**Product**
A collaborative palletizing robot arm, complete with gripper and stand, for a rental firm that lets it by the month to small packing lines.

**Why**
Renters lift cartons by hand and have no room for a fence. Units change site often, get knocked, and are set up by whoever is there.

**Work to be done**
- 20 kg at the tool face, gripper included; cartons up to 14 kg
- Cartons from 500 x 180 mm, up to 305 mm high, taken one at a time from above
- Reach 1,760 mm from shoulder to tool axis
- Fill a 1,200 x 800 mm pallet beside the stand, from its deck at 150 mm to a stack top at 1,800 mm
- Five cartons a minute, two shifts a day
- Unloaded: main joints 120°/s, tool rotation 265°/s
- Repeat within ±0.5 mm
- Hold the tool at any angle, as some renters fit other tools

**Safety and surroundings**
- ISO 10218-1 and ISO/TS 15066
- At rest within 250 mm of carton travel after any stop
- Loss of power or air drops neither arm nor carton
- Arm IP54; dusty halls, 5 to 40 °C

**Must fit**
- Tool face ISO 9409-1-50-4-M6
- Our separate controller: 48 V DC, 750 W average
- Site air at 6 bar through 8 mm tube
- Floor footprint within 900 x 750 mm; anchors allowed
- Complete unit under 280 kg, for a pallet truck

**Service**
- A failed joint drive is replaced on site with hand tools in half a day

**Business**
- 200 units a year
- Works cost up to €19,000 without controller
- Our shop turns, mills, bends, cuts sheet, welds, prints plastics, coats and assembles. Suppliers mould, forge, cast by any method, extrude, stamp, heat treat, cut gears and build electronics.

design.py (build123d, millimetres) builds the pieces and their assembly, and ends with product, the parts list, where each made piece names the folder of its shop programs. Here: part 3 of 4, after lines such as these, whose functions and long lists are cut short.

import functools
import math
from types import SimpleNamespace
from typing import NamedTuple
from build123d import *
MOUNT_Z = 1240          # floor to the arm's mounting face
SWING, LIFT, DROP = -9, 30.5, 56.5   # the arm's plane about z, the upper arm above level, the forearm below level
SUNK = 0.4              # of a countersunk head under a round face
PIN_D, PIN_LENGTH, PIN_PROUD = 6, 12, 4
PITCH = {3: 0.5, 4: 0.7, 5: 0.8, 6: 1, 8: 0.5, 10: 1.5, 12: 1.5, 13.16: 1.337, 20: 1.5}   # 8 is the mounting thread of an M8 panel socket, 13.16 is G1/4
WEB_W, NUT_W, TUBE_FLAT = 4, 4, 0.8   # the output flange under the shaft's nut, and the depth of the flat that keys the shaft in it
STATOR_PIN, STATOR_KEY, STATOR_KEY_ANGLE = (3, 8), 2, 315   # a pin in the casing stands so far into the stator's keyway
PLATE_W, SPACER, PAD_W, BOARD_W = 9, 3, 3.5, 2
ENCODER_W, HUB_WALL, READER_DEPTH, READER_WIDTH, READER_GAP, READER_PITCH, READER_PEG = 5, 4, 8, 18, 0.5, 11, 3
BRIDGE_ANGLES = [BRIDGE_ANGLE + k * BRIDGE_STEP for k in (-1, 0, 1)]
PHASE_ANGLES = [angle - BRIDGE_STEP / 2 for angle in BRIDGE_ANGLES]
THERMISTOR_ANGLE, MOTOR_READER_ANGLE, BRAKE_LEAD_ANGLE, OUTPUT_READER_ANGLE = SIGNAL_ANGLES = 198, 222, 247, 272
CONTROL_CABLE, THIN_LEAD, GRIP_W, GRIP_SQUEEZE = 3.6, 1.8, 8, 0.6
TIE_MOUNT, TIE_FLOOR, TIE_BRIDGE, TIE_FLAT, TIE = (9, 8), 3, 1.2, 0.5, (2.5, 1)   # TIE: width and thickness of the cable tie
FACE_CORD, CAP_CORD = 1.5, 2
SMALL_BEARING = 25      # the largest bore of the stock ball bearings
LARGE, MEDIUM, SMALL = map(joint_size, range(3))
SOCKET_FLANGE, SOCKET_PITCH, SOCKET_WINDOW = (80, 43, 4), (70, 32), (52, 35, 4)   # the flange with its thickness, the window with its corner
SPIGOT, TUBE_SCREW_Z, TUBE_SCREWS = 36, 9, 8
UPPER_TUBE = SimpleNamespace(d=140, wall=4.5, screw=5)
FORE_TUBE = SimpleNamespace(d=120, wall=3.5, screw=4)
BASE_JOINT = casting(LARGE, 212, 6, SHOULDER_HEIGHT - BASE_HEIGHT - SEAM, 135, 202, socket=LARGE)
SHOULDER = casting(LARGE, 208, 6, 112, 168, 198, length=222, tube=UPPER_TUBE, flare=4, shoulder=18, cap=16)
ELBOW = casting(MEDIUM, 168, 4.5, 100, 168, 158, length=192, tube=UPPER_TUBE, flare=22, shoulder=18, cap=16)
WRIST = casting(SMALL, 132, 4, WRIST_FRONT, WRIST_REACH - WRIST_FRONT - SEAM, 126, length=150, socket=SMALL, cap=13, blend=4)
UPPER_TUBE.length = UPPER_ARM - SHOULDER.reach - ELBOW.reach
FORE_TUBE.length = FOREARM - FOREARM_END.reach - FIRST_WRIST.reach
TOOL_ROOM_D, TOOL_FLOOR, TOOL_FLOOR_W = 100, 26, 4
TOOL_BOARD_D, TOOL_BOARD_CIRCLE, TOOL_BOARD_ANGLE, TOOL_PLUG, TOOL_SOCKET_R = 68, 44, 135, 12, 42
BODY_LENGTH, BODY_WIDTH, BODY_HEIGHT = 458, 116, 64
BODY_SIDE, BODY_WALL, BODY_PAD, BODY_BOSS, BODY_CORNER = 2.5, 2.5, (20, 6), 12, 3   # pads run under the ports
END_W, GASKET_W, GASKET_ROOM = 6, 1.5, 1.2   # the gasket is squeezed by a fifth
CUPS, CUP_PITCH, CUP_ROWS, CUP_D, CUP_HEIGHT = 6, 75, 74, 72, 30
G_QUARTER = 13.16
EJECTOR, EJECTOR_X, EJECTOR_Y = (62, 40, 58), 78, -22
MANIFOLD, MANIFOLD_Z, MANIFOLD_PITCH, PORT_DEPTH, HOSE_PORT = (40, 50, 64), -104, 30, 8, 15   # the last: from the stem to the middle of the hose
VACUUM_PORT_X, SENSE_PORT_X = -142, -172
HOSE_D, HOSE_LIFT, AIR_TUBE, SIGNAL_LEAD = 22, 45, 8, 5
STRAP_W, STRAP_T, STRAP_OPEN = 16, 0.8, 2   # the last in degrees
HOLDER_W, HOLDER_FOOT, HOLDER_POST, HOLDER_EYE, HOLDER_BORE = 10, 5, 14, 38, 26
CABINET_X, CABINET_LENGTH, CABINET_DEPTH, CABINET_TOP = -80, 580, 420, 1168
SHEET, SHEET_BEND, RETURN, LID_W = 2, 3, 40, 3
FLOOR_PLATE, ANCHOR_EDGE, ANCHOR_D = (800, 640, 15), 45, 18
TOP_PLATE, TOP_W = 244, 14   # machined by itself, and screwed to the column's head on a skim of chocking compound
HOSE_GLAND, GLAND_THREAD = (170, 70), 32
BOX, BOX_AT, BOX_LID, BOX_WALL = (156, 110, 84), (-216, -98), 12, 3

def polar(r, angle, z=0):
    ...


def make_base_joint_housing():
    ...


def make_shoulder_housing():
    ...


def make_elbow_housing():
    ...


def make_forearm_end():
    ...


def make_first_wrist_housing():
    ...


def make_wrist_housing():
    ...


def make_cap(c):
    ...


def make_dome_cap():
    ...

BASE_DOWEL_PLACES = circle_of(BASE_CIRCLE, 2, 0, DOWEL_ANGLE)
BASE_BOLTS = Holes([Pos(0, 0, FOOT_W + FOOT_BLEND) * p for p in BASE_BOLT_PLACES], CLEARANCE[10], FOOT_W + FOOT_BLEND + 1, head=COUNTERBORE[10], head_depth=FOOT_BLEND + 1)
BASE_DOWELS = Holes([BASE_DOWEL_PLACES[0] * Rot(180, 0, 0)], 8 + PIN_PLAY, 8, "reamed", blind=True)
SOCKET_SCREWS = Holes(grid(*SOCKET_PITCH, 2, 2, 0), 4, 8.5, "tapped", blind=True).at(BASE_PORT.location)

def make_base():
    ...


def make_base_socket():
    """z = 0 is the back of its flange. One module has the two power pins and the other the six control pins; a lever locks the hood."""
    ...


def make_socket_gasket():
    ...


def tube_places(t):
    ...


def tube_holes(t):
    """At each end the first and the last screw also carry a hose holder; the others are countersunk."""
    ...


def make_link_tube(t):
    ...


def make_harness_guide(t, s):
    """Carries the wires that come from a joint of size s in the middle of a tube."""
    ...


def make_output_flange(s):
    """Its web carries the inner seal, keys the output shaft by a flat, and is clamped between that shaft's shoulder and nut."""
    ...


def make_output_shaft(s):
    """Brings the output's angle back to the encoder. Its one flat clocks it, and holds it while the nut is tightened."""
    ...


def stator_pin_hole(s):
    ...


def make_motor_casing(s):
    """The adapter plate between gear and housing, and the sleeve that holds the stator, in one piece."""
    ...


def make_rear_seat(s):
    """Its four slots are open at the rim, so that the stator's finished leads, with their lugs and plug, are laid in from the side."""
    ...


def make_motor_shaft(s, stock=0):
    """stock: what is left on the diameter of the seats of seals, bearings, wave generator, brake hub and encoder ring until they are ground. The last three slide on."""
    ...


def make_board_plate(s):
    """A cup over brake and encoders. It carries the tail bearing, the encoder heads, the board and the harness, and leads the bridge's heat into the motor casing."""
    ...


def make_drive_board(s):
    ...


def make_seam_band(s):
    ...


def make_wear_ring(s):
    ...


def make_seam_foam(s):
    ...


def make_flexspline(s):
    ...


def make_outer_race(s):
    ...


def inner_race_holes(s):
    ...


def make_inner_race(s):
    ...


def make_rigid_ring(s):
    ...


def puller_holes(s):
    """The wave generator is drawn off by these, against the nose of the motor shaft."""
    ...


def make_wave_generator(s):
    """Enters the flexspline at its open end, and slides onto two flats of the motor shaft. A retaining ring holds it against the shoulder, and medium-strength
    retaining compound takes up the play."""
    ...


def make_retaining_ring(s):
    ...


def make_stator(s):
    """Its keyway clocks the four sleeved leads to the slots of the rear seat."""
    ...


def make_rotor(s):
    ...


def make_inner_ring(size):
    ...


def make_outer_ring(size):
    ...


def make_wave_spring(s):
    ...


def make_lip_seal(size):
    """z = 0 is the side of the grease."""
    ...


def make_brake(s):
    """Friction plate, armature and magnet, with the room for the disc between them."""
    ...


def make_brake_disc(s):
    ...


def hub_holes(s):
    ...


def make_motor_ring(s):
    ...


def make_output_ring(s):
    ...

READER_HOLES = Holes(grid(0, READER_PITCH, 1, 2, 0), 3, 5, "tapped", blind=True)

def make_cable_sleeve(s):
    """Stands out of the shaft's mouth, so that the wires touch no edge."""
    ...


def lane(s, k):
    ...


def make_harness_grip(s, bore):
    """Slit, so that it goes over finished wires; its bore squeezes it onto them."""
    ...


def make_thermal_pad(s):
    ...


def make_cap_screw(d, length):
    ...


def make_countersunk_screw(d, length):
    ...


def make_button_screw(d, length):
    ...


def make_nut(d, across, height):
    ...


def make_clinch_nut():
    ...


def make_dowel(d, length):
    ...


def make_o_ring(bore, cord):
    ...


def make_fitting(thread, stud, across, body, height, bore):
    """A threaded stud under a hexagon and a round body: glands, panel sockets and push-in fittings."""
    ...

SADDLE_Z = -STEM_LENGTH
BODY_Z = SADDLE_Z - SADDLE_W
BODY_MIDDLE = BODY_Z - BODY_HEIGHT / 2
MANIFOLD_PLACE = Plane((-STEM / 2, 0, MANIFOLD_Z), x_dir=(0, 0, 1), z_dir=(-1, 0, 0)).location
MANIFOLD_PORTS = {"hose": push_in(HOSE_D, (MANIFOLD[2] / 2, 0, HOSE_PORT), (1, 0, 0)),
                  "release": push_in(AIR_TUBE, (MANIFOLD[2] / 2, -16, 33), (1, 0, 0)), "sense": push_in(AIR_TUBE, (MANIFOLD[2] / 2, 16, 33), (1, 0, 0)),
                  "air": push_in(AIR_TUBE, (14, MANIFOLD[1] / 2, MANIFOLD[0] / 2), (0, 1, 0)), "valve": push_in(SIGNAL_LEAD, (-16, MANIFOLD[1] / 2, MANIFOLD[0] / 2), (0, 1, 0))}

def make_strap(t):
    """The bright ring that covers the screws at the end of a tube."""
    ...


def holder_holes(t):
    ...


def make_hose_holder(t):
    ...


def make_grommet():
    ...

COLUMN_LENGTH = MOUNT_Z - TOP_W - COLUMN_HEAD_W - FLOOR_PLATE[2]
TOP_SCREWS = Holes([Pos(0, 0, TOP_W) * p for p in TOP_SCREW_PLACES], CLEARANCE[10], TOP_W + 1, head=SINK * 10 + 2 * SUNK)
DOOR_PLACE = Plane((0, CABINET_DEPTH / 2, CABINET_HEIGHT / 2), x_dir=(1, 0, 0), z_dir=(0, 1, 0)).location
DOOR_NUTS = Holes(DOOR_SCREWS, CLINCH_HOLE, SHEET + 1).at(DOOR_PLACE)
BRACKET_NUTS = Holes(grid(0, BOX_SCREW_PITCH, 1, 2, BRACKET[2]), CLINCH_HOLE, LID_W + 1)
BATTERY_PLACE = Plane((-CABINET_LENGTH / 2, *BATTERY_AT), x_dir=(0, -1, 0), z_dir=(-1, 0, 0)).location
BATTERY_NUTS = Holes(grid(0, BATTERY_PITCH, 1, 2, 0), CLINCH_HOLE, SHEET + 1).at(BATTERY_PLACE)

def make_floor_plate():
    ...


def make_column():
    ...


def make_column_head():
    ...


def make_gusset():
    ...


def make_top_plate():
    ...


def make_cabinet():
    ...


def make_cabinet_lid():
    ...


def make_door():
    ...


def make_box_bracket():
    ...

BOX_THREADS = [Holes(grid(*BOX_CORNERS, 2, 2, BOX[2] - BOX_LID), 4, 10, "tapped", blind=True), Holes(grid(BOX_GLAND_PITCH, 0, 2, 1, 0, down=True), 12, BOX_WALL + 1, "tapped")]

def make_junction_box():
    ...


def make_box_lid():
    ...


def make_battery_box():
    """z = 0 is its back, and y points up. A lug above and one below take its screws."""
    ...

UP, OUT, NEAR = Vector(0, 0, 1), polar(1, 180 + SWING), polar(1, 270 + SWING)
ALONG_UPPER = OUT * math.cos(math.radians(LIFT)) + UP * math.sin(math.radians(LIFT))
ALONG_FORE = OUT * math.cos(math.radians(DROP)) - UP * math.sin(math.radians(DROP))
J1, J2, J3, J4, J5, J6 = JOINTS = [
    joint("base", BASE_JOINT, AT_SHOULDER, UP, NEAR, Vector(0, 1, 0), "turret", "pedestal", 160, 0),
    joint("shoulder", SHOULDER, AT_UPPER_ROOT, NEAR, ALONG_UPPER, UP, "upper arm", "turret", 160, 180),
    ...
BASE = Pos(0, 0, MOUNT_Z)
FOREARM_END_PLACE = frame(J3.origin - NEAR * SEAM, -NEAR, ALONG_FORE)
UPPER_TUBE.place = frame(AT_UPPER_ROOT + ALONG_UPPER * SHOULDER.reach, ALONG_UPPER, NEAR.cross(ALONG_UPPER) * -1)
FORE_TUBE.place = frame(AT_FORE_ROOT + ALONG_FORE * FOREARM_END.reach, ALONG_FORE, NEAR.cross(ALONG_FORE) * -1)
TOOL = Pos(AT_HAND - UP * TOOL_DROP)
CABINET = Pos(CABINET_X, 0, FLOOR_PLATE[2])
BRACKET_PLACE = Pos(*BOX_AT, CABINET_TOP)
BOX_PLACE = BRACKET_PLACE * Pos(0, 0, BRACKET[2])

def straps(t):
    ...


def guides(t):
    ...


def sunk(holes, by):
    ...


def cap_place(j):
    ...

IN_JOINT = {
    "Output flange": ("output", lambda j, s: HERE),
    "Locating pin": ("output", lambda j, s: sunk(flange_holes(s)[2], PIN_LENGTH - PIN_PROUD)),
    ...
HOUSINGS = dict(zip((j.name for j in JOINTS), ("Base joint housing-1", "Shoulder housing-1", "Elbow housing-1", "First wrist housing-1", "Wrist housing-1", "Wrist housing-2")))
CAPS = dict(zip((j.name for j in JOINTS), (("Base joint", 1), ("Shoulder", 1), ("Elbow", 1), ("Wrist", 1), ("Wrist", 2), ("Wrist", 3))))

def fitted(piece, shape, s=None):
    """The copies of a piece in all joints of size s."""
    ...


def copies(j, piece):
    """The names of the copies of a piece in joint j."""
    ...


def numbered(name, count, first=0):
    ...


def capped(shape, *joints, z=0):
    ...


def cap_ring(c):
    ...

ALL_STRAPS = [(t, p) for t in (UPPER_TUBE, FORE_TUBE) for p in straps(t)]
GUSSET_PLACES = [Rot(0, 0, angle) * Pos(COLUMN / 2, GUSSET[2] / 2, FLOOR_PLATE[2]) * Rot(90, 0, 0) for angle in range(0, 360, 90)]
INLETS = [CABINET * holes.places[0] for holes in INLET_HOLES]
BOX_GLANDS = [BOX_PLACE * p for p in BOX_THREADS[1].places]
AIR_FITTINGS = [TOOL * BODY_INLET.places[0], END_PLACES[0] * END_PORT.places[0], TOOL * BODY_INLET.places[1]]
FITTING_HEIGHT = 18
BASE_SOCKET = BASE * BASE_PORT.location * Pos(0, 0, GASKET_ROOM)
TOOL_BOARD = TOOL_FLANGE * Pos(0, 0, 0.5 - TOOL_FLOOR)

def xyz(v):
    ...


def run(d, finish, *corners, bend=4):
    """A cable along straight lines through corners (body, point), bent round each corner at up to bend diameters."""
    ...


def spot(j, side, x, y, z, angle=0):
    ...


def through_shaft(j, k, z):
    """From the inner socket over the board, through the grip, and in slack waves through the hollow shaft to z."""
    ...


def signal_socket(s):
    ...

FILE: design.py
def drive_leads(j):
    s, board = j.s, j.s.board_z + BOARD_W
    at = lambda angle, *corners: [spot(j, "fixed", r, 0, z, angle) for r, z in corners]
    from_winding = [(s.phase_r, s.stack_z + s.stack + s.winding), (s.phase_r, s.plate_z - 10), (s.lead_r, s.plate_z + 6)]
    lug, under, head, brake = board + 7 + s.phase_wire / 2, s.plate_z - 6, s.reader_r + READER_DEPTH / 2, s.brake_d / 2 - 2
    phases = [run(s.phase_wire, f"{colour} plastic", *at(angle, *from_winding, (s.lead_r, lug)), *at(bridge, (s.terminal_r, lug)), bend=3)
              for angle, bridge, colour in zip(PHASE_ANGLES, BRIDGE_ANGLES, ("blue", "yellow", "brown"))]
    from_head, from_brake = [(head, under), (s.lead_r, under)], [(brake, s.brake_z + s.brake_w), (brake, under), (s.lead_r, under)]
    to_socket = [(s.lead_r, board + 13), (signal_socket(s), board + 13), (signal_socket(s), board)]
    return phases + [run(THIN_LEAD, "white plastic", *at(angle, *start, *to_socket)) for angle, start in zip(SIGNAL_ANGLES, (from_winding, from_head, from_brake, from_head))]


def hose():
    """The conduit from the pedestal to the gripper."""
    def flowing(body, x, y, z):
        return [body, Vector(x, y, z), None]

    def in_eye(k):
        t, place = ALL_STRAPS[k]
        body = "upper arm" if t is UPPER_TUBE else "forearm"
        return [[body, (place * Pos(t.d / 2 + HOSE_LIFT, 0, z)).position, ALONG_UPPER if t is UPPER_TUBE else ALONG_FORE] for z in (-STRAP_W, STRAP_W)]

    inlet = TOOL * MANIFOLD_PLACE * MANIFOLD_PORTS["hose"].places[0]
    points = [["pedestal", Vector(*HOSE_GLAND, CABINET_TOP - 12), UP], ["pedestal", Vector(*HOSE_GLAND, CABINET_TOP + 60), UP], flowing("turret", 195, 50, 1420),
              flowing("turret", 170, 0, 1580), flowing("upper arm", 85, -120, 1685), *in_eye(0), flowing("upper arm", -270, -213, 1828), flowing("upper arm", -420, -189, 1918), *in_eye(1),
              flowing("upper arm", -690, -125, 2170), flowing("upper arm", -765, -65, 2270), flowing("upper arm", -835, 15, 2280), flowing("forearm", -875, 80, 2180), *in_eye(2),
              flowing("forearm", -1035, 125, 1775), *in_eye(3), flowing("forearm", -1290, 135, 1552), flowing("wrist", -1480, 100, 1552), flowing("hand", -1548, 60, 1505),
              flowing("hand", -1528, 20, 1415), flowing("tool", -1430, 0, 1335), ["tool", inlet.position, -UP], ["tool", inlet.position - UP * PORT_DEPTH, -UP]]
    for before, point, after in zip(points, points[1:], points[2:]):
        if point[2] is None:
            point[2] = ((point[1] - before[1]).normalized() + (after[1] - point[1]).normalized()).normalized()
    return {"d": HOSE_D, "finish": "black plastic", "through": [[body, xyz(p), xyz(way)] for body, p, way in points]}


def on_gripper(d, finish, *corners):
    return run(d, finish, *[("tool", (TOOL * Pos(c)).position) for c in corners], bend=8)


def gripper_tubes():
    """Air and valve lead to the ejector, its vacuum to the chamber, the chamber's vacuum back to the switch, and the puff that releases the carton."""
    top, end = SADDLE_Z + EJECTOR[2], -BODY_LENGTH / 2 - GASKET_ROOM - END_W - FITTING_HEIGHT
    leave = lambda name, way: [(MANIFOLD_PLACE * MANIFOLD_PORTS[name].places[0] * Pos(0, 0, z)).position for z in (-PORT_DEPTH, way)]
    air, vacuum, socket = EJECTOR_X + 11, EJECTOR_X - 11, EJECTOR_Y + EJECTOR[1] / 2
    return [on_gripper(AIR_TUBE, "white plastic", *leave("air", 45), (20, 67, -25), (air, 20, -25), (air, EJECTOR_Y, -50), (air, EJECTOR_Y, top - 10)),
            on_gripper(AIR_TUBE, "white plastic", (vacuum, EJECTOR_Y, top - 10), (vacuum, EJECTOR_Y, -60), (vacuum, 44, -60), (-70, 44, -56), (-125, 30, -20), (-180, 10, -58),
                       (VACUUM_PORT_X, 0, -112), (VACUUM_PORT_X, 0, BODY_Z + 4)),
            on_gripper(AIR_TUBE, "white plastic", *leave("sense", 72), (-160, 10, 0), (-196, 0, -78), (SENSE_PORT_X, 0, -120), (SENSE_PORT_X, 0, BODY_Z + 4)),
            on_gripper(AIR_TUBE, "white plastic", *leave("release", 62), (-205, -10, -10), (end - 28, 0, -90), (end - 28, 0, BODY_MIDDLE), (end + 14, 0, BODY_MIDDLE)),
            on_gripper(SIGNAL_LEAD, "black rubber", *leave("valve", 26), (EJECTOR_X, 48, top - 10), (EJECTOR_X, socket - PORT_DEPTH, top - 10))]


def pedestal_lines():
    """The signal lead from its inlet to the junction box and on to the foot of the hose, and the air tube from its inlet to the same."""
    line = lambda d, finish, *corners: run(d, finish, *[("pedestal", Vector(c)) for c in corners])
    (x0, y0, box), (x1, y1, _) = (gland.position for gland in BOX_GLANDS)
    (wall, lane_y, low), (_, air_y, _) = (place.position for place in INLETS)
    (x, y), foot, high = HOSE_GLAND, CABINET_TOP - 12, low + 40
    return [line(SIGNAL_LEAD, "black rubber", (wall + 22, lane_y, low), (x0, lane_y, low), (x0, y0, high), (x0, y0, box + 20)),
            line(SIGNAL_LEAD, "black rubber", (x1, y1, box + 20), (x1, y1, high + 40), (x1 + 40, lane_y, high), (x, lane_y, high), (x, y - 4.5, high), (x, y - 4.5, foot)),
            line(AIR_TUBE, "white plastic", (wall - 8, air_y, low), (x - 30, air_y, low), (x - 30, y + 3, low), (x, y + 3, high + 30), (x, y + 3, foot))]


SERVICE_LOOP = [(0, -lane(SMALL, 2)), (-12, -lane(SMALL, 2)), (-12, -16), (4, -16), (4, 0), (TOOL_PLUG, 0)]   # lets the plug go in before the tool flange is closed

def tool_leads():
    """The control cable through J6, one thin lead from its end to the tool board, and the lead of the M8 socket."""
    on_board = lambda *corners: [("tool", (TOOL_BOARD * Pos(c)).position) for c in corners]
    cable = through_shaft(J6, 2, SMALL.web_z)
    return [run(CONTROL_CABLE, "grey plastic", *cable), run(1.2, "grey plastic", cable[-1], *on_board(*[(x, y, BOARD_W + 3) for x, y in SERVICE_LOOP])),
            run(2, "grey plastic", *on_board((TOOL_BOARD_D / 2 - 4, 0, 4), (TOOL_SOCKET_R, 0, 4), (TOOL_SOCKET_R, 0, -8)))]


# ================================================================ the product
def made(folder, material, finish, **more):
    return {"folder": folder, "material": material, "finish": finish, **more}


def bought(name, grams, material, finish=None, **more):
    return {"bought": name, "grams": grams, "material": material, "finish": finish or material, **more}


def tapped(holes):
    return [{"male": False, "d": holes.d, "pitch": PITCH[holes.d], "from": xyz(p.position), "to": xyz((p * Pos(0, 0, -holes.depth)).position)} for p in holes.places]


def stud(d, length, pitch=None):
    return [{"male": True, "d": d, "pitch": pitch or PITCH[d], "from": [0, 0, 0], "to": [0, 0, -length]}]


def nut_thread(d, height, pitch):
    return [{"male": False, "d": d, "pitch": pitch, "from": [0, 0, 0], "to": [0, 0, height]}]


# The castings are A356-T6, with a yield of 165 MPa: they are solution treated and aged at the heat treater's before they are machined. Listed as A356
# Their M6 and M5 threads then yield at 17.9 and 14.4 kN. Tightened to 13 and 9 kN, the gear's screws hold 3,160 N m at base and shoulder and 1,070 at the elbow by
# friction, against the brakes' 1,290 and 805, and the two dowels stand behind that.
ALUMINIUM, CASTING, STEEL, BLACK, GREY = "aluminium 6061-T6", "aluminium A356", "mild steel S235", "#1b1d22 paint", "light grey paint"
ACETAL, CAP_BLACK = "acetal (POM)", "#1b1d22 plastic"
CATALOGUE = {   # grams of the gear's five parts, of stator, rotor, brake and disc, and of a motor and a tail bearing; watts of the motor; N m of the brake
    40: ((480, 2290, 2160, 1020, 980), (3160, 970), (950, 110), (83, 29), 2200, 8),
    32: ((250, 1020, 900, 420, 380), (1150, 320), (480, 60), (33, 22), 950, 5),
    25: ((125, 520, 420, 205, 185), (470, 85), (230, 35), (29, 18), 400, 2)}


def bearing(name, size, grams):
    label = f"BEARING {name}" if size[0] <= SMALL_BEARING else f"deep groove ball bearing {name}-2RS, {size[0]} x {size[1]} x {size[2]}"
    return [bought(label, round(grams * share), "steel") for share in (0.35, 0.65)]


def grip(bore):
    return bought(f"slit cable grommet {bore} x {GRIP_W} with three holes", bore // 6, "rubber EPDM", "black rubber")


def joint_pieces(s):
    gear, motor, brake, bearings, watts, holding = CATALOGUE[s.size]
    reducer = f"strain wave reducer, hat type, size {s.gear_size}, with crossed roller bearing"
    servo = f"frameless servo motor 48 V {watts} W, {s.stator_d} mm, with thermistor, keyway and finished leads"
    seal = lambda size, grams: bought("radial shaft seal {} x {} x {}".format(*size), grams, "rubber NBR", "black rubber")
    pieces = {
        "Output flange": made(f"output_flange_{s.size}", ALUMINIUM, "aluminium"),
        "Output shaft": made(f"output_shaft_{s.size}", ALUMINIUM, "aluminium"),
        "Motor casing": made(f"motor_casing_{s.size}", ALUMINIUM, "aluminium"),
        "Rear seat": made(f"rear_seat_{s.size}", ALUMINIUM, "aluminium"),
        "Motor shaft": made(f"motor_shaft_{s.size}", "alloy steel 42CrMo4", "steel"),
        "Board plate": made(f"board_plate_{s.size}", ALUMINIUM, "aluminium"),
        "Drive board": made(f"drive_board_{s.size}", "FR4", "green plastic"),
        "Seam band": made(f"seam_band_{s.size}", "rubber NBR", "black rubber"),
        "Wear ring": made(f"wear_ring_{s.size}", ACETAL, "black plastic"),
        "Seam foam": made(f"seam_foam_{s.size}", "foam", "black rubber"),   # closed-cell EPDM
        **{name: bought(reducer, grams, "steel") for name, grams in zip(GEAR, gear)},
        "Stator": bought(servo, motor[0], "steel", "copper"),
        "Rotor": bought(servo, motor[1], "steel"),
        "Brake": bought(f"spring-applied holding brake 24 V, {holding} N m", brake[0], "steel", "blackened steel"),
        "Brake disc": bought(f"spring-applied holding brake 24 V, {holding} N m", brake[1], "steel"),
        **dict(zip(("Motor bearing inner", "Motor bearing outer"), bearing(s.bearing_name, s.bearing, bearings[0]))),
        **dict(zip(("Tail bearing inner", "Tail bearing outer"), bearing(s.tail_name, s.tail, bearings[1]))),
        "Motor encoder ring": bought(f"magnetic encoder ring {s.encoder_d} mm, 17 bit, on a set screw hub", s.encoder_d, "steel", "dark grey plastic", threads=tapped(hub_holes(s))),
        "Output encoder ring": bought(f"absolute magnetic encoder ring {s.encoder_d} mm, 20 bit", s.encoder_d // 2, "steel", "dark grey plastic"),
        "Wave spring": bought(f"wave spring washer for a {s.bearing[1]} mm bearing", 3, "spring steel", "steel", flexible=True),
        "Lip seal": seal(s.seal, s.seal[1] // 5), "Inner seal": seal(s.inner_seal, s.inner_seal[1] // 12),
        "Shaft nut": bought(f"thin lock nut M{s.tube_seat} x {s.nut_pitch}", s.nut // 3, "brass", "nickel", threads=nut_thread(s.tube_seat, NUT_W, s.nut_pitch)),
        "Retaining ring": bought(f"retaining ring (circlip) DIN 471 {s.cam_seat} x {s.clip[0]}", round(s.cam_seat ** 2 / 250), "spring steel", "blackened steel", flexible=True),
        "Drive dowel": {"bought": f"ISO2338 {s.screw}x{s.dowel}"},
        "Plate grip": grip(s.tube_bore),
        "Thermal pad": bought(f"self-adhesive thermal gap pad {s.pad[0]} x {s.pad[1]} x {PAD_W}, 6 W/mK", round(s.pad[0] * s.pad[1] / 100), "silicone", "light blue plastic"),
        "Cable sleeve": bought(f"PTFE tubing {s.tube_bore} x 0.5", s.tube_bore // 2, "PTFE", "white plastic"),
        "Gear O-ring": {"bought": f"ORING {s.face_rings[0]}x{FACE_CORD}"},
        "Flange O-ring": {"bought": f"ORING {s.face_rings[1]}x{FACE_CORD}"},
        "Gear screw": {"bought": f"ISO4762 M{s.screw}x{s.gear_screw}"},
        "Flange screw": {"bought": f"ISO4762 M{s.screw}x{s.ring_screw}"},
        "Seam screw": {"bought": f"ISO10642 M{s.screw}x{s.seam_screw}"},
        "Seat screw": {"bought": f"ISO4762 M{s.seat_screw}x{s.seat_screw_length}"},
        "Plate screw": {"bought": f"ISO4762 M{s.seat_screw}x{s.plate_screw}"},
        "Brake screw": {"bought": f"ISO4762 M{s.seat_screw}x{s.brake_screw}"}}
    pieces["Crossed roller inner ring"]["threads"] = tapped(inner_race_holes(s))
    pieces["Wave generator"]["threads"] = tapped(puller_holes(s))
    return {f"{name} {s.size}": piece for name, piece in pieces.items()}


GEAR = "Flexspline", "Crossed roller outer ring", "Crossed roller inner ring", "Rigid ring", "Wave generator"
JUNCTION_BOX = "junction box 156 x 110 x 84, IP65, with terminal strip"
PIECES = {
    "Floor plate": made("floor_plate", STEEL, GREY), "Column": made("column", STEEL, GREY), "Gusset": made("gusset", STEEL, GREY), "Top plate": made("top_plate", STEEL, GREY),
    "Column head": made("column_head", STEEL, GREY), "Top screw": {"bought": "ISO10642 M10x25"},
    "Cabinet": made("cabinet", "steel DC01", GREY), "Cabinet lid": made("cabinet_lid", "steel DC01", GREY), "Door": made("door", "steel DC01", GREY),
    "Box bracket": made("box_bracket", "steel DC01", GREY),
    "Door screw": {"bought": "ISO7380 M4x8"}, "Box screw": {"bought": "ISO7380 M4x8"}, "Box lid screw": {"bought": "ISO4762 M4x16"}, "Box gland": {"bought": "GLAND M12"},
    "Clinch nut": {"bought": "CLINCH M4"}, "Inlet gland": {"bought": "GLAND M12"}, "Inlet gland nut": {"bought": "ISO4035 M12x1.5"},
    "Air inlet": bought("push-in bulkhead union M16 x 1 for 8 mm tube", 24, "brass", "nickel", threads=stud(16, 22, 1)),
    "Air inlet nut": bought("bulkhead lock nut M16 x 1", 5, "brass", "nickel", threads=nut_thread(16, 5, 1)),
    "Junction box": bought(JUNCTION_BOX, 260, "ABS", "light grey plastic", threads=tapped(BOX_THREADS[0]) + tapped(BOX_THREADS[1])),
    "Junction box lid": bought(JUNCTION_BOX, 70, "ABS", "light grey plastic"),
    "Battery box": bought("brake release box 48 V, IP65, with dry battery, hold-to-run key, axis selector, and lead with a size 6 B hood", 2000, "ABS", "yellow plastic"),
    "Battery box screw": {"bought": "ISO7380 M4x8"},
    "Hose gland": bought("conduit gland M32 for NW17 hose", 25, "PA6", "black plastic", threads=stud(GLAND_THREAD, 12, 1.5)),
    "Hose gland nut": bought("gland lock nut M32", 5, "PA6", "black plastic", threads=nut_thread(GLAND_THREAD, 6, 1.5)),
    "Base": made("base", ALUMINIUM, BLACK), "Base bolt": {"bought": "ISO4762 M10x25"}, "Base dowel": {"bought": "ISO2338 8x16"},
    "Base socket": bought("heavy-duty bulkhead connector size 6 B, IP65, keyed, with locking lever, 2 x 70 A and 6 x 16 A contacts", 210, "aluminium", "grey paint"),
    "Socket gasket": bought("flange gasket for a size 6 B bulkhead housing", 3, "rubber NBR", "black rubber"), "Socket screw": {"bought": "ISO4762 M4x12"},
    "Base joint housing": made("base_joint_housing", CASTING, BLACK), "Shoulder housing": made("shoulder_housing", CASTING, BLACK), "Elbow housing": made("elbow_housing", CASTING, BLACK),
    "Forearm end": made("forearm_end", CASTING, BLACK), "First wrist housing": made("first_wrist_housing", CASTING, BLACK), "Wrist housing": made("wrist_housing", CASTING, BLACK),
    "Base joint cap": made("base_joint_cap", ACETAL, CAP_BLACK), "Shoulder cap": made("shoulder_cap", ACETAL, CAP_BLACK), "Elbow cap": made("elbow_cap", ACETAL, CAP_BLACK),
    "Wrist cap": made("wrist_cap", ACETAL, CAP_BLACK),
    **{f"{CAPS[j.name][0]} cap O-ring": {"bought": f"ORING {cap_ring(j.c)}x{CAP_CORD}"} for j in JOINTS},
    "Upper arm tube": made("upper_arm_tube", ALUMINIUM, BLACK), "Forearm tube": made("forearm_tube", ALUMINIUM, BLACK),
    "Upper arm harness guide": made("upper_arm_harness_guide", "foam", "black rubber"), "Forearm harness guide": made("forearm_harness_guide", "foam", "black rubber"),
    "Upper tube screw": {"bought": "ISO10642 M5x10"}, "Forearm tube screw": {"bought": "ISO10642 M4x10"},
    "Upper arm strap": made("upper_arm_strap", "stainless steel 304", "stainless steel", flexible=True),
    "Forearm strap": made("forearm_strap", "stainless steel 304", "stainless steel", flexible=True),
    "Upper arm hose holder": made("upper_arm_hose_holder", ALUMINIUM, "aluminium"), "Forearm hose holder": made("forearm_hose_holder", ALUMINIUM, "aluminium"),
    "Grommet": bought(f"grommet {HOSE_D + 0.5} mm for a {HOLDER_BORE} mm hole in a {HOLDER_W} mm wall", 3, "rubber EPDM", "black rubber"),
    "Upper arm holder screw": {"bought": "ISO7380 M5x16"}, "Forearm holder screw": {"bought": "ISO7380 M4x16"},
    **joint_pieces(LARGE), **joint_pieces(MEDIUM), **joint_pieces(SMALL),
    "Locating pin": {"bought": f"ISO2338 {PIN_D}x{PIN_LENGTH}"}, "Stator pin": {"bought": "ISO2338 {}x{}".format(*STATOR_PIN)}, "Shaft grip": grip(LARGE.sleeve_bore),
    "Tie mount": bought("screw-on cable tie mount M3", 0.4, "PA6", "white plastic"), "Tie screw": {"bought": "ISO7380 M3x8"},
    "Cable tie": bought(f"cable tie {TIE[0]} x 100", 0.2, "PA6", "black plastic", flexible=True),
    "Motor encoder head": bought("magnetic encoder read head 3.3 V, 17 bit", 5, "PBT-GF30", "green plastic", threads=tapped(READER_HOLES)),
    "Output encoder head": bought("absolute encoder read head 3.3 V, 20 bit", 4, "PBT-GF30", "green plastic", threads=tapped(READER_HOLES)),
    "Encoder screw": {"bought": "ISO4762 M3x10"}, "Hub screw": {"bought": f"ISO4026 M3x{HUB_WALL}"}, "Board spacer": bought(f"spacer sleeve 3.2 x 6 x {SPACER}", 0.5, "brass", "nickel"),
    "Board screw": {"bought": "ISO4762 M3x12"}, "Cap screw": {"bought": "ISO4762 M3x8", "finish": "blackened steel"},
    "Tool flange": made("tool_flange", ALUMINIUM, BLACK), "Tool board": made("tool_board", "FR4", "green plastic"),
    "Tool board washer": {"bought": "NYLON M3"}, "Tool board screw": {"bought": "ISO7380 M3x6"},
    "Tool socket": bought("panel socket M8, 8 pins, 24 V, keyed, mounting thread M8 x 0.5", 5, "brass", "nickel", threads=stud(8, TOOL_FLOOR_W)),
    "Stem": made("stem", "aluminium 6063-T6", "aluminium"), "Stem head": made("stem_head", ALUMINIUM, "aluminium"),
    "Hose clip": made("hose_clip", ACETAL, "black plastic"), "Clip screw": {"bought": "ISO7380 M4x10", "finish": "blackened steel"},
    "Saddle": made("saddle", ALUMINIUM, "aluminium"), "Gripper body": made("gripper_body", "aluminium 6063-T6", "aluminium"),
    "End plate": made("end_plate", ALUMINIUM, "#4a3034 paint"), "End gasket": made("end_gasket", "rubber NBR", "black rubber"),
    "Stem dowel": {"bought": "ISO2338 6x12"}, "Stem screw": {"bought": "ISO4762 M6x16"}, "Stem head screw": {"bought": "ISO7380 M5x16"}, "Saddle screw": {"bought": "ISO10642 M5x20"},
    "Body screw": {"bought": "ISO7380 M5x10"}, "End screw": {"bought": "ISO7380 M5x16"}, "Ejector screw": {"bought": "ISO4762 M4x16"}, "Manifold screw": {"bought": "ISO4762 M4x16"},
    "Suction cup": bought("bellows suction cup 72 mm with G1/4 self-closing stem", 45, "silicone", "#6b2a2c rubber", threads=stud(G_QUARTER, BODY_PAD[1])),
    "Ejector": bought("vacuum ejector 6 bar with non-return valve, normally open 24 V 2 W valve and silencer", 260, "aluminium", "grey paint"),
    "Air manifold": bought("air manifold with hose inlet, normally closed release valve, vacuum switch and 8 mm push-in ports", 130, "PBT-GF30", "black plastic"),
    "Air fitting": bought("push-in fitting G1/4 for 8 mm tube", 18, "brass", "nickel", threads=stud(G_QUARTER, 6)),
    "End plug": bought("blanking plug G1/4", 12, "brass", "nickel", threads=stud(G_QUARTER, 6)),
    "Carton": bought("packed carton 665 x 200 x 305", 4500, "card", "#c9c6c4 paint", prop=True)}


def bodies():
    held = {body: [] for body in ("pedestal", "turret", "upper arm", "forearm", "wrist", "hand", "tool", *(j.bodies["rotor"] for j in JOINTS))}
    for j in JOINTS:
        cap, number = CAPS[j.name]
        held[j.bodies["fixed"]] += [HOUSINGS[j.name], f"{cap} cap-{number}", f"{cap} cap O-ring-{number}"]
        for piece, (side, _) in IN_JOINT.items():
            held[j.bodies[side]] += copies(j, piece)
    for body, link, screw in (("upper arm", "Upper arm", "Upper tube screw"), ("forearm", "Forearm", "Forearm tube screw")):
        held[body] += [f"{link} tube-1", *numbered(f"{link} strap", 2), *numbered(screw, 2 * (TUBE_SCREWS - 2))]
        held[body] += [*numbered(f"{link} hose holder", 2), *numbered(f"{link} holder screw", 4), *numbered(f"{link} harness guide", 2)]
    held["upper arm"] += numbered("Grommet", 2)
    held["forearm"] += ["Forearm end-1", *numbered("Grommet", 2, 2)]
    on_tool = {"Tool flange": 1, "Tool board": 1, "Tool board washer": 2, "Tool board screw": 2, "Tool socket": 1, "Stem": 1, "Stem dowel": 1, "Stem screw": 4, "Saddle": 1, "Saddle screw": 4,
               "Gripper body": 1, "Body screw": 6, "End plate": 2, "End gasket": 2, "End screw": 8, "Suction cup": 2 * CUPS, "Ejector": 1, "Ejector screw": 2, "Air manifold": 1,
               "Manifold screw": 2, "Hose clip": 1, "Clip screw": 1, "Stem head": 1, "Stem head screw": 8, "Air fitting": 3, "End plug": 1, "Carton": 1}
    held["tool"] += [name for piece, count in on_tool.items() for name in numbered(piece, count)]
    return held


def joint_joins(j):
    one = lambda piece, k=0: copies(j, piece)[k]
    pairs = [("Stator", "Motor casing", "glue"), ("Rotor", "Motor shaft", "glue"), ("Output encoder ring", "Output shaft", "glue"), ("Wave generator", "Motor shaft", "glue"),
             ("Locating pin", "Output flange", "press"), ("Motor bearing inner", "Motor shaft", "press"), ("Motor bearing outer", "Motor casing", "glue"),
             ("Tail bearing inner", "Output shaft", "press"), ("Lip seal", "Motor casing", "press"), ("Inner seal", "Output flange", "press"), ("Cable sleeve", "Output shaft", "press"),
             ("Plate grip", "Board plate", "press"), ("Stator pin", "Motor casing", "press"), ("Retaining ring", "Motor shaft", "snap")]
    # The retaining compound of the rear bearing sets under the spring's preload, and then takes the gear's thrust.
    rear = [[one("Motor bearing inner", 1), one("Motor shaft"), "press"], [one("Motor bearing outer", 1), one("Rear seat"), "glue"]]
    several = [("Shaft grip", "Cable sleeve", "press"), ("Cable tie", "Tie mount", "tie"), ("Thermal pad", "Board plate", "glue")]
    dowels = [[dowel, HOUSINGS[j.name], "press"] for dowel in copies(j, "Drive dowel")]
    return [[one(a), one(b), how] for a, b, how in pairs] + rear + dowels + [[copy, one(b), how] for a, b, how in several for copy in copies(j, a)]


def put(names, way=None, travel=60, **more):
    step = {"put": [names] if isinstance(names, str) else list(names), **more}
    return step if way is None else {**step, "from": xyz(way), "travel": travel}


def z_of(place):
    return place.z_axis.direction


def each(names, places, travel=30):
    """One step for each of the screws that come from different sides."""
    return [put(name, z_of(place), travel) for name, place in zip(names, places)]


def group(name, *steps):
    return {"group": name, "steps": list(steps)}


def joint_steps(j):
    """Builds a joint aside: the motor into its casing, the drive into its housing, then gear, flange and cap. The gear goes on without its wave generator,
    which follows from the front, by hand: it is turned into the flexspline's open end with the brake lifted, and no pressing force passes the bearings."""
    rear, front, c, far = j.z, -j.z, lambda *pieces: [name for piece in pieces for name in copies(j, piece)], j.s.board_z + 60
    inner, outer, (cap, number), lid = c("Motor bearing inner"), c("Motor bearing outer"), CAPS[j.name], z_of(j.frames["fixed"] * cap_place(j))
    board = [put(c("Thermal pad", "Board spacer"), rear), put(c("Drive board"), rear), put(c("Board screw"), rear), put(c("Plate grip"), rear)]
    board_early, board_late = ([], board) if j.c.length else (board, [])   # the base joint's lid lies aslant
    tie = [put(c("Tie mount"), j.neck), put(c("Tie screw"), j.neck), put(c("Cable tie"), in_place="tied")] * (j.s is SMALL)
    return [group(f"{j.name} shaft", put(c("Motor shaft")), put(c("Rotor"), rear, far), put([inner[0], outer[0]], front, far), put([inner[1], outer[1]], rear, far)),
            group(f"{j.name} output", put(c("Output shaft")), put(c("Cable sleeve"), rear, far), put(c("Output encoder ring"), rear), put(c("Tail bearing inner", "Tail bearing outer"), rear)),
            group(f"{j.name} plate", put(c("Board plate")), put(c("Motor encoder head", "Output encoder head"), front, 80), put(c("Encoder screw"), rear)),
            group(f"{j.name} drive", put(c("Motor casing")), put(c("Stator pin"), z_of(j.frames["fixed"] * stator_pin_hole(j.s).places[0]), 20), put(c("Stator"), rear, far),
                  put(f"@{j.name} shaft", rear, far), put(c("Lip seal"), front, 80), put(c("Wave spring"), rear, far),
                  put(c("Rear seat"), rear, far), put(c("Seat screw"), rear), put(c("Brake", "Brake disc"), rear),
                  put(c("Brake screw"), rear), put(c("Motor encoder ring"), rear), *each(c("Hub screw"), [j.frames["rotor"] * p for p in hub_holes(j.s).places]),
                  put(f"@{j.name} output", rear, far), put(f"@{j.name} plate", rear), put(c("Plate screw"), rear, 80), *board_early),
            group(f"{j.name} flange", put(c("Output flange")), put(c("Locating pin"), j.pin, 20), put(c("Inner seal"), rear)),
            group(f"{j.name} lid", put(f"{cap} cap-{number}"), put(f"{cap} cap O-ring-{number}", -lid, 20)),
            group(j.name, put(HOUSINGS[j.name]), put(c("Drive dowel"), front, 80), put(f"@{j.name} drive", front, far), put(c("Gear O-ring"), front, 80),
                  put(c(*GEAR[:-1]), front, 80), put(c("Gear screw"), front, 100), put(c("Wave generator"), front), put(c("Retaining ring"), front),
                  put(c("Flange O-ring"), front), put(c("Wear ring"), front), put(c("Seam foam"), front), put(f"@{j.name} flange", front), put(c("Flange screw"), front),
                  put(c("Shaft nut"), front), *[put(name, front) for name in c("Shaft grip")], *board_late, *tie, put(f"@{j.name} lid", lid), put(c("Cap screw"), lid))]


def seam_steps(j):
    return [*each(copies(j, "Seam screw"), [j.frames["output"] * p for p in IN_JOINT["Seam screw"][1](j, j.s)]), put(copies(j, "Seam band"), in_place="opened")]


def tube_steps(t, screw, end):
    places = [t.place * p for p in tube_places(t)[end][1:-1]]
    return each(numbered(screw, len(places), end * len(places)), places)


def guide_steps(t, link):
    """A guide goes in from each end of the loose tube."""
    return group(f"{link} tube", put(f"{link} tube-1"), *[put(f"{link} harness guide-{k + 1}", z_of(t.place) * side, t.length / 3) for k, side in enumerate((-1, 1))])


def strap_steps():
    steps = []
    for link, t in (("Upper arm", UPPER_TUBE), ("Forearm", FORE_TUBE)):
        for k, place in enumerate(straps(t)):
            steps += [put(f"{link} strap-{k + 1}", in_place="opened"), put(f"{link} hose holder-{k + 1}", place.x_axis.direction, 30),
                      *each(numbered(f"{link} holder screw", 2, 2 * k), [place * p for p in holder_holes(t).places])]
    return steps + each(numbered("Grommet", len(ALL_STRAPS)), [place for _, place in ALL_STRAPS])


def order():
    x, y = Vector(1, 0, 0), Vector(0, 1, 0)
    by_the_door = [[-60, 0, 0], [0, 400, 0]]
    pedestal = [group("cabinet", put("Cabinet-1"), put(numbered("Clinch nut", 6), -y, 20), put(numbered("Clinch nut", 2, 8), x, 20)), group("bracket", put("Box bracket-1"), put(numbered("Clinch nut", 2, 6), -UP, 80)),
                put("Floor plate-1"), put("Column-1", UP), put("Column head-1", UP), *[put(f"Gusset-{k + 1}", polar(1, 90 * k), 120) for k in range(4)], put("@cabinet", UP, MOUNT_Z + 20),
                put("Cabinet lid-1", UP, 120), put("@bracket", UP, 120), put("Top plate-1", UP), put(numbered("Top screw", 8), UP),
                put("Hose gland-1", UP), put("Hose gland nut-1", path=[[0, 0, -30], [-32, 0, 0], [0, 200, 0]]),
                put(["Inlet gland-1", "Air inlet-1"], x), put(["Inlet gland nut-1", "Air inlet nut-1"], path=by_the_door),
                group("box", put("Junction box-1"), put(numbered("Box gland", 2), -UP)), put("@box", UP), put(numbered("Box screw", 2), UP, 100), put("Junction box lid-1", UP),
                put(numbered("Box lid screw", 4), UP), put("Battery box-1", -x), put(numbered("Battery box screw", 2), -x, 100), put("Door-1", y), put(numbered("Door screw", 6), y),
                put(numbered("Base dowel", 2), UP), put("Base-1", UP), put(numbered("Base bolt", 8), UP, 100),
                put("Socket gasket-1", y), put("Base socket-1", y), put(numbered("Socket screw", 4), y)]
    arm = [put("@base", UP), *seam_steps(J1), put("@shoulder", NEAR), *seam_steps(J2),
           guide_steps(UPPER_TUBE, "Upper arm"), put("@Upper arm tube", ALONG_UPPER),
           *tube_steps(UPPER_TUBE, "Upper tube screw", 0), put("@elbow", ALONG_UPPER), *tube_steps(UPPER_TUBE, "Upper tube screw", 1),
           put("Forearm end-1", -NEAR), *seam_steps(J3),
           guide_steps(FORE_TUBE, "Forearm"), put("@Forearm tube", ALONG_FORE),
           *tube_steps(FORE_TUBE, "Forearm tube screw", 0), put("@wrist 1", ALONG_FORE), *tube_steps(FORE_TUBE, "Forearm tube screw", 1),
           put("@wrist 2", NEAR), *seam_steps(J4), put("@wrist 3", OUT), *seam_steps(J5),
           group("tool flange", put("Tool flange-1"), put("Tool socket-1", -UP), put(numbered("Tool board washer", 2), UP), put("Tool board-1", UP), put(numbered("Tool board screw", 2), UP)),
           put("@tool flange", -UP), *seam_steps(J6), *strap_steps()]
    # The stem's head is screwed to the bare tool face. The gripper is built and tested for leaks on the bench, goes up into the head as one, and is screwed from both sides.
    gripper = [group("stem", put("Stem-1"), put("Air manifold-1", -x), put(numbered("Manifold screw", 2), -x), put("Hose clip-1", -y), put("Clip screw-1", -y)),
               group("saddle", put("Saddle-1"), put("Ejector-1", UP), put(numbered("Ejector screw", 2), UP, 80)),
               group("chamber", put("Gripper body-1"),
                     *[step for k, way in enumerate((-x, x)) for step in (put(f"End gasket-{k + 1}", way), put(f"End plate-{k + 1}", way), put(numbered("End screw", 4, 4 * k), way))],
                     *each(numbered("Air fitting", len(AIR_FITTINGS)), AIR_FITTINGS), put("End plug-1", x), put(numbered("Suction cup", 2 * CUPS), -UP)),
               group("gripper", put("@stem"), put("@saddle", -UP), put(numbered("Saddle screw", 4), -UP), put("@chamber", -UP), put(numbered("Body screw", 6), UP)),
               group("stem head", put("Stem head-1"), put("Stem dowel-1", UP)), put("@stem head", -UP), put(numbered("Stem screw", 4), -UP, 80),
               put("@gripper", -UP), put(numbered("Stem head screw", 4), x), put(numbered("Stem head screw", 4, 4), -x), put("Carton-1", -UP)]
    return pedestal + [step for j in JOINTS for step in joint_steps(j)] + arm + gripper


# axis, range about its zero, angle in the pose, rated and peak N m, degrees a second
# Rated, except at the base, which is set lower, is the lesser of the motor's lasting torque (6.5, 2.7 and 1.1 N m) through the gear at 80%, and the gear's limit for the mean (819 N m at the shoulder,
# 281 at the elbow); peak is within the gear's repeated peak.
# The ranges are those of the bare arm: in a cell the controller keeps the links off the pedestal and off each other, and the base and the last wrist
# within the half turn each way that the hose allows
AXES = [(UP, (-360, 360), SWING, 450, 790, 120), (-NEAR, (-85, 265), LIFT, 819, 1030, 120), (-NEAR, (-175, 175), -LIFT - DROP, 281, 480, 120),
        (-NEAR, (-360, 360), DROP, 87, 160, 120), (OUT, (-360, 360), 0, 70, 120, 265), (UP, (-360, 360), -SWING, 70, 100, 265)]
CHAIN = "pedestal", "turret", "upper arm", "forearm", "wrist", "hand", "tool"


def pose(swing, lift, bend, turn, seconds, lean=0):
    return {"move": {"base": swing, "shoulder": lift, "elbow": bend, "wrist 1": -lift - bend, "wrist 2": lean, "wrist 3": turn}, "seconds": seconds}


if __name__ == "__main__":
    assembly = Compound(children=[
        Pos(CABINET_X, 0, 0) * make_floor_plate(),  # Floor plate-1
        Pos(0, 0, FLOOR_PLATE[2]) * make_column(),  # Column-1
        *[place * make_gusset() for place in GUSSET_PLACES],  # Gusset
        Pos(0, 0, FLOOR_PLATE[2] + COLUMN_LENGTH) * make_column_head(),  # Column head-1
        Pos(0, 0, MOUNT_Z - TOP_W) * make_top_plate(),  # Top plate-1
        *[Pos(0, 0, MOUNT_Z - TOP_W) * place * make_countersunk_screw(10, 25) for place in sunk(TOP_SCREWS, SUNK)],  # Top screw
        CABINET * make_cabinet(),  # Cabinet-1
        Pos(0, 0, CABINET_TOP - LID_W) * make_cabinet_lid(),  # Cabinet lid-1
        CABINET * DOOR_PLACE * make_door(),  # Door-1
        *[CABINET * place * make_button_screw(4, 8) for place in sunk(DOOR_NUTS, -SHEET)],  # Door screw
        CABINET * BATTERY_PLACE * make_battery_box(),  # Battery box-1
        *[CABINET * place * make_button_screw(4, 8) for place in sunk(BATTERY_NUTS, -BOX_WALL)],  # Battery box screw
        BRACKET_PLACE * make_box_bracket(),  # Box bracket-1
        *[place * Rot(180, 0, 0) * make_clinch_nut() for place in sunk(DOOR_NUTS.at(CABINET), SHEET) + sunk(BRACKET_NUTS.at(BRACKET_PLACE), LID_W) + sunk(BATTERY_NUTS.at(CABINET), SHEET)],  # Clinch nut
        INLETS[0] * make_fitting(12, 8, 15, 15, 22, 6),  # Inlet gland-1
        INLETS[0] * Pos(0, 0, -SHEET - 6) * make_nut(12, 18, 6),  # Inlet gland nut-1
        INLETS[1] * make_fitting(16, 22, 19, 15, 14, AIR_TUBE + 0.2),  # Air inlet-1
        INLETS[1] * Pos(0, 0, -SHEET - 5) * make_nut(16, 19, 5),  # Air inlet nut-1
        BOX_PLACE * make_junction_box(),  # Junction box-1
        BOX_PLACE * Pos(0, 0, BOX[2] - BOX_LID) * make_box_lid(),  # Junction box lid-1
        *[BRACKET_PLACE * place * make_button_screw(4, 8) for place in sunk(BRACKET_NUTS, -BOX_WALL)],  # Box screw
        *[BOX_PLACE * place * make_cap_screw(4, 16) for place in sunk(BOX_THREADS[0], 4 - BOX_LID)],  # Box lid screw
        *[place * make_fitting(12, 8, 15, 15, 22, 6) for place in BOX_GLANDS],  # Box gland
        Pos(*HOSE_GLAND, CABINET_TOP) * make_fitting(GLAND_THREAD, 12, 36, 34, 32, HOSE_D + 0.4),  # Hose gland-1
        Pos(*HOSE_GLAND, CABINET_TOP - LID_W - 6) * make_nut(GLAND_THREAD, 41, 6),  # Hose gland nut-1
        BASE * make_base(),  # Base-1
        *[BASE * place * make_cap_screw(10, 25) for place in sunk(BASE_BOLTS, BASE_BOLTS.head_depth)],  # Base bolt
        *[BASE * Pos(0, 0, BASE_DOWELS.depth - 17) * place * make_dowel(8, 16) for place in BASE_DOWEL_PLACES],  # Base dowel
        BASE_SOCKET * make_base_socket(),  # Base socket-1
        BASE_SOCKET * Pos(0, 0, -(GASKET_ROOM + GASKET_W) / 2) * make_socket_gasket(),  # Socket gasket-1
        *[BASE * place * make_cap_screw(4, 12) for place in sunk(SOCKET_SCREWS, -GASKET_ROOM - SOCKET_FLANGE[2])],  # Socket screw
        J1.frames["fixed"] * make_base_joint_housing(),  # Base joint housing-1
        J2.frames["fixed"] * make_shoulder_housing(),  # Shoulder housing-1
        J3.frames["fixed"] * make_elbow_housing(),  # Elbow housing-1
        FOREARM_END_PLACE * make_forearm_end(),  # Forearm end-1
        J4.frames["fixed"] * make_first_wrist_housing(),  # First wrist housing-1
        *[j.frames["fixed"] * make_wrist_housing() for j in (J5, J6)],  # Wrist housing
        *capped(make_dome_cap(), J1),  # Base joint cap
        *capped(make_cap(SHOULDER), J2),  # Shoulder cap
        *capped(make_cap(ELBOW), J3),  # Elbow cap
        *capped(make_cap(WRIST), J4, J5, J6),  # Wrist cap
        *capped(make_o_ring(cap_ring(BASE_JOINT), CAP_CORD), J1, z=-3.7),  # Base joint cap O-ring
        *capped(make_o_ring(cap_ring(SHOULDER), CAP_CORD), J2, z=-3.7),  # Shoulder cap O-ring
        *capped(make_o_ring(cap_ring(ELBOW), CAP_CORD), J3, z=-3.7),  # Elbow cap O-ring
        *capped(make_o_ring(cap_ring(WRIST), CAP_CORD), J4, J5, J6, z=-3.7),  # Wrist cap O-ring
        UPPER_TUBE.place * make_link_tube(UPPER_TUBE),  # Upper arm tube-1
        FORE_TUBE.place * make_link_tube(FORE_TUBE),  # Forearm tube-1
        *[place * make_harness_guide(UPPER_TUBE, LARGE) for place in guides(UPPER_TUBE)],  # Upper arm harness guide
        *[place * make_harness_guide(FORE_TUBE, MEDIUM) for place in guides(FORE_TUBE)],  # Forearm harness guide
        *[UPPER_TUBE.place * place * make_countersunk_screw(5, 10) for place in sunk(tube_holes(UPPER_TUBE)[0], SUNK)],  # Upper tube screw
        *[FORE_TUBE.place * place * make_countersunk_screw(4, 10) for place in sunk(tube_holes(FORE_TUBE)[0], SUNK)],  # Forearm tube screw
        *[place * Rot(0, 0, STRAP_OPEN / 2) * make_strap(UPPER_TUBE) for place in straps(UPPER_TUBE)],  # Upper arm strap
        *[place * Rot(0, 0, STRAP_OPEN / 2) * make_strap(FORE_TUBE) for place in straps(FORE_TUBE)],  # Forearm strap
        *[place * make_hose_holder(UPPER_TUBE) for place in straps(UPPER_TUBE)],  # Upper arm hose holder
        *[place * make_hose_holder(FORE_TUBE) for place in straps(FORE_TUBE)],  # Forearm hose holder
        *[place * Pos(t.d / 2 + HOSE_LIFT, 0, 0) * make_grommet() for t, place in ALL_STRAPS],  # Grommet
        *[ring * place * make_button_screw(5, 16) for ring in straps(UPPER_TUBE) for place in holder_holes(UPPER_TUBE).places],  # Upper arm holder screw
        *[ring * place * make_button_screw(4, 16) for ring in straps(FORE_TUBE) for place in holder_holes(FORE_TUBE).places],  # Forearm holder screw
        *fitted("Output flange", make_output_flange(LARGE), LARGE),  # Output flange 40
        *fitted("Flange screw", make_cap_screw(LARGE.screw, LARGE.ring_screw), LARGE),  # Flange screw 40
        *fitted("Flange O-ring", make_o_ring(LARGE.face_rings[1], FACE_CORD), LARGE),  # Flange O-ring 40
        *fitted("Seam screw", make_countersunk_screw(LARGE.screw, LARGE.seam_screw), LARGE),  # Seam screw 40
        *fitted("Seam band", make_seam_band(LARGE), LARGE),  # Seam band 40
        *fitted("Wear ring", make_wear_ring(LARGE), LARGE),  # Wear ring 40
        *fitted("Seam foam", make_seam_foam(LARGE), LARGE),  # Seam foam 40
        *fitted("Rigid ring", make_rigid_ring(LARGE), LARGE),  # Rigid ring 40
        *fitted("Crossed roller inner ring", make_inner_race(LARGE), LARGE),  # Crossed roller inner ring 40
        *fitted("Crossed roller outer ring", make_outer_race(LARGE), LARGE),  # Crossed roller outer ring 40
        *fitted("Flexspline", make_flexspline(LARGE), LARGE),  # Flexspline 40

        *fitted("Wave generator", make_wave_generator(LARGE), LARGE),  # Wave generator 40
        *fitted("Retaining ring", make_retaining_ring(LARGE), LARGE),  # Retaining ring 40
        *fitted("Drive dowel", make_dowel(LARGE.screw, LARGE.dowel), LARGE),  # Drive dowel 40
        *fitted("Gear screw", make_cap_screw(LARGE.screw, LARGE.gear_screw), LARGE),  # Gear screw 40
        *fitted("Gear O-ring", make_o_ring(LARGE.face_rings[0], FACE_CORD), LARGE),  # Gear O-ring 40
        *fitted("Motor casing", make_motor_casing(LARGE), LARGE),  # Motor casing 40
        *fitted("Lip seal", make_lip_seal(LARGE.seal), LARGE),  # Lip seal 40
        *fitted("Inner seal", make_lip_seal(LARGE.inner_seal), LARGE),  # Inner seal 40
        *fitted("Stator", make_stator(LARGE), LARGE),  # Stator 40
        *fitted("Rotor", make_rotor(LARGE), LARGE),  # Rotor 40
        *fitted("Motor shaft", make_motor_shaft(LARGE), LARGE),  # Motor shaft 40
        *fitted("Motor bearing inner", make_inner_ring(LARGE.bearing), LARGE),  # Motor bearing inner 40
        *fitted("Motor bearing outer", make_outer_ring(LARGE.bearing), LARGE),  # Motor bearing outer 40
        *fitted("Wave spring", make_wave_spring(LARGE), LARGE),  # Wave spring 40
        *fitted("Rear seat", make_rear_seat(LARGE), LARGE),  # Rear seat 40
        *fitted("Seat screw", make_cap_screw(LARGE.seat_screw, LARGE.seat_screw_length), LARGE),  # Seat screw 40
        *fitted("Brake", make_brake(LARGE), LARGE),  # Brake 40
        *fitted("Brake disc", make_brake_disc(LARGE), LARGE),  # Brake disc 40
        *fitted("Brake screw", make_cap_screw(LARGE.seat_screw, LARGE.brake_screw), LARGE),  # Brake screw 40
        *fitted("Motor encoder ring", make_motor_ring(LARGE), LARGE),  # Motor encoder ring 40
        *fitted("Output encoder ring", make_output_ring(LARGE), LARGE),  # Output encoder ring 40
        *fitted("Output shaft", make_output_shaft(LARGE), LARGE),  # Output shaft 40
        *fitted("Cable sleeve", make_cable_sleeve(LARGE), LARGE),  # Cable sleeve 40
        *fitted("Shaft nut", make_nut(LARGE.tube_seat, LARGE.nut, NUT_W), LARGE),  # Shaft nut 40
        *fitted("Tail bearing inner", make_inner_ring(LARGE.tail), LARGE),  # Tail bearing inner 40
        *fitted("Tail bearing outer", make_outer_ring(LARGE.tail), LARGE),  # Tail bearing outer 40
        *fitted("Board plate", make_board_plate(LARGE), LARGE),  # Board plate 40
        *fitted("Plate screw", make_cap_screw(LARGE.seat_screw, LARGE.plate_screw), LARGE),  # Plate screw 40
        *fitted("Plate grip", make_harness_grip(LARGE, LARGE.tube_bore), LARGE),  # Plate grip 40
        *fitted("Thermal pad", make_thermal_pad(LARGE), LARGE),  # Thermal pad 40
        *fitted("Drive board", make_drive_board(LARGE), LARGE),  # Drive board 40
        *fitted("Output flange", make_output_flange(MEDIUM), MEDIUM),  # Output flange 32
        *fitted("Flange screw", make_cap_screw(MEDIUM.screw, MEDIUM.ring_screw), MEDIUM),  # Flange screw 32
        *fitted("Flange O-ring", make_o_ring(MEDIUM.face_rings[1], FACE_CORD), MEDIUM),  # Flange O-ring 32
        *fitted("Seam screw", make_countersunk_screw(MEDIUM.screw, MEDIUM.seam_screw), MEDIUM),  # Seam screw 32
        *fitted("Seam band", make_seam_band(MEDIUM), MEDIUM),  # Seam band 32
        *fitted("Wear ring", make_wear_ring(MEDIUM), MEDIUM),  # Wear ring 32
        *fitted("Seam foam", make_seam_foam(MEDIUM), MEDIUM),  # Seam foam 32
        *fitted("Rigid ring", make_rigid_ring(MEDIUM), MEDIUM),  # Rigid ring 32
        *fitted("Crossed roller inner ring", make_inner_race(MEDIUM), MEDIUM),  # Crossed roller inner ring 32
        *fitted("Crossed roller outer ring", make_outer_race(MEDIUM), MEDIUM),  # Crossed roller outer ring 32
        *fitted("Flexspline", make_flexspline(MEDIUM), MEDIUM),  # Flexspline 32
        *fitted("Wave generator", make_wave_generator(MEDIUM), MEDIUM),  # Wave generator 32
        *fitted("Retaining ring", make_retaining_ring(MEDIUM), MEDIUM),  # Retaining ring 32
        *fitted("Drive dowel", make_dowel(MEDIUM.screw, MEDIUM.dowel), MEDIUM),  # Drive dowel 32
        *fitted("Gear screw", make_cap_screw(MEDIUM.screw, MEDIUM.gear_screw), MEDIUM),  # Gear screw 32
        *fitted("Gear O-ring", make_o_ring(MEDIUM.face_rings[0], FACE_CORD), MEDIUM),  # Gear O-ring 32
        *fitted("Motor casing", make_motor_casing(MEDIUM), MEDIUM),  # Motor casing 32
        *fitted("Lip seal", make_lip_seal(MEDIUM.seal), MEDIUM),  # Lip seal 32
        *fitted("Inner seal", make_lip_seal(MEDIUM.inner_seal), MEDIUM),  # Inner seal 32
        *fitted("Stator", make_stator(MEDIUM), MEDIUM),  # Stator 32
        *fitted("Rotor", make_rotor(MEDIUM), MEDIUM),  # Rotor 32
        *fitted("Motor shaft", make_motor_shaft(MEDIUM), MEDIUM),  # Motor shaft 32
        *fitted("Motor bearing inner", make_inner_ring(MEDIUM.bearing), MEDIUM),  # Motor bearing inner 32
        *fitted("Motor bearing outer", make_outer_ring(MEDIUM.bearing), MEDIUM),  # Motor bearing outer 32
        *fitted("Wave spring", make_wave_spring(MEDIUM), MEDIUM),  # Wave spring 32
        *fitted("Rear seat", make_rear_seat(MEDIUM), MEDIUM),  # Rear seat 32
        *fitted("Seat screw", make_cap_screw(MEDIUM.seat_screw, MEDIUM.seat_screw_length), MEDIUM),  # Seat screw 32
        *fitted("Brake", make_brake(MEDIUM), MEDIUM),  # Brake 32
        *fitted("Brake disc", make_brake_disc(MEDIUM), MEDIUM),  # Brake disc 32
        *fitted("Brake screw", make_cap_screw(MEDIUM.seat_screw, MEDIUM.brake_screw), MEDIUM),  # Brake screw 32
        *fitted("Motor encoder ring", make_motor_ring(MEDIUM), MEDIUM),  # Motor encoder ring 32
        *fitted("Output encoder ring", make_output_ring(MEDIUM), MEDIUM),  # Output encoder ring 32
        *fitted("Output shaft", make_output_shaft(MEDIUM), MEDIUM),  # Output shaft 32
        *fitted("Cable sleeve", make_cable_sleeve(MEDIUM), MEDIUM),  # Cable sleeve 32
        *fitted("Shaft nut", make_nut(MEDIUM.tube_seat, MEDIUM.nut, NUT_W), MEDIUM),  # Shaft nut 32
        *fitted("Tail bearing inner", make_inner_ring(MEDIUM.tail), MEDIUM),  # Tail bearing inner 32
        *fitted("Tail bearing outer", make_outer_ring(MEDIUM.tail), MEDIUM),  # Tail bearing outer 32
        *fitted("Board plate", make_board_plate(MEDIUM), MEDIUM),  # Board plate 32
        *fitted("Plate screw", make_cap_screw(MEDIUM.seat_screw, MEDIUM.plate_screw), MEDIUM),  # Plate screw 32
        *fitted("Plate grip", make_harness_grip(MEDIUM, MEDIUM.tube_bore), MEDIUM),  # Plate grip 32
        *fitted("Thermal pad", make_thermal_pad(MEDIUM), MEDIUM),  # Thermal pad 32
        *fitted("Drive board", make_drive_board(MEDIUM), MEDIUM),  # Drive board 32
        *fitted("Output flange", make_output_flange(SMALL), SMALL),  # Output flange 25
        *fitted("Flange screw", make_cap_screw(SMALL.screw, SMALL.ring_screw), SMALL),  # Flange screw 25
        *fitted("Flange O-ring", make_o_ring(SMALL.face_rings[1], FACE_CORD), SMALL),  # Flange O-ring 25
        *fitted("Seam screw", make_countersunk_screw(SMALL.screw, SMALL.seam_screw), SMALL),  # Seam screw 25
        *fitted("Seam band", make_seam_band(SMALL), SMALL),  # Seam band 25
        *fitted("Wear ring", make_wear_ring(SMALL), SMALL),  # Wear ring 25
        *fitted("Seam foam", make_seam_foam(SMALL), SMALL),  # Seam foam 25
        *fitted("Rigid ring", make_rigid_ring(SMALL), SMALL),  # Rigid ring 25
        *fitted("Crossed roller inner ring", make_inner_race(SMALL), SMALL),  # Crossed roller inner ring 25
        *fitted("Crossed roller outer ring", make_outer_race(SMALL), SMALL),  # Crossed roller outer ring 25
        *fitted("Flexspline", make_flexspline(SMALL), SMALL),  # Flexspline 25
        *fitted("Wave generator", make_wave_generator(SMALL), SMALL),  # Wave generator 25
        *fitted("Retaining ring", make_retaining_ring(SMALL), SMALL),  # Retaining ring 25
        *fitted("Drive dowel", make_dowel(SMALL.screw, SMALL.dowel), SMALL),  # Drive dowel 25
        *fitted("Gear screw", make_cap_screw(SMALL.screw, SMALL.gear_screw), SMALL),  # Gear screw 25
        *fitted("Gear O-ring", make_o_ring(SMALL.face_rings[0], FACE_CORD), SMALL),  # Gear O-ring 25
        *fitted("Motor casing", make_motor_casing(SMALL), SMALL),  # Motor casing 25
        *fitted("Lip seal", make_lip_seal(SMALL.seal), SMALL),  # Lip seal 25
        *fitted("Inner seal", make_lip_seal(SMALL.inner_seal), SMALL),  # Inner seal 25
        *fitted("Stator", make_stator(SMALL), SMALL),  # Stator 25
        *fitted("Rotor", make_rotor(SMALL), SMALL),  # Rotor 25
        *fitted("Motor shaft", make_motor_shaft(SMALL), SMALL),  # Motor shaft 25
        *fitted("Motor bearing inner", make_inner_ring(SMALL.bearing), SMALL),  # Motor bearing inner 25
        *fitted("Motor bearing outer", make_outer_ring(SMALL.bearing), SMALL),  # Motor bearing outer 25
        *fitted("Wave spring", make_wave_spring(SMALL), SMALL),  # Wave spring 25
        *fitted("Rear seat", make_rear_seat(SMALL), SMALL),  # Rear seat 25
        *fitted("Seat screw", make_cap_screw(SMALL.seat_screw, SMALL.seat_screw_length), SMALL),  # Seat screw 25
        *fitted("Brake", make_brake(SMALL), SMALL),  # Brake 25
        *fitted("Brake disc", make_brake_disc(SMALL), SMALL),  # Brake disc 25
        *fitted("Brake screw", make_cap_screw(SMALL.seat_screw, SMALL.brake_screw), SMALL),  # Brake screw 25
        *fitted("Motor encoder ring", make_motor_ring(SMALL), SMALL),  # Motor encoder ring 25
        *fitted("Output encoder ring", make_output_ring(SMALL), SMALL),  # Output encoder ring 25
        *fitted("Output shaft", make_output_shaft(SMALL), SMALL),  # Output shaft 25
        *fitted("Cable sleeve", make_cable_sleeve(SMALL), SMALL),  # Cable sleeve 25
        *fitted("Shaft nut", make_nut(SMALL.tube_seat, SMALL.nut, NUT_W), SMALL),  # Shaft nut 25
        *fitted("Tail bearing inner", make_inner_ring(SMALL.tail), SMALL),  # Tail bearing inner 25
        *fitted("Tail bearing outer", make_outer_ring(SMALL.tail), SMALL),  # Tail bearing outer 25
        *fitted("Board plate", make_board_plate(SMALL), SMALL),  # Board plate 25
        *fitted("Plate screw", make_cap_screw(SMALL.seat_screw, SMALL.plate_screw), SMALL),  # Plate screw 25
        *fitted("Plate grip", make_harness_grip(SMALL, SMALL.tube_bore), SMALL),  # Plate grip 25
        *fitted("Thermal pad", make_thermal_pad(SMALL), SMALL),  # Thermal pad 25
        *fitted("Drive board", make_drive_board(SMALL), SMALL),  # Drive board 25
        *fitted("Locating pin", make_dowel(PIN_D, PIN_LENGTH)),  # Locating pin
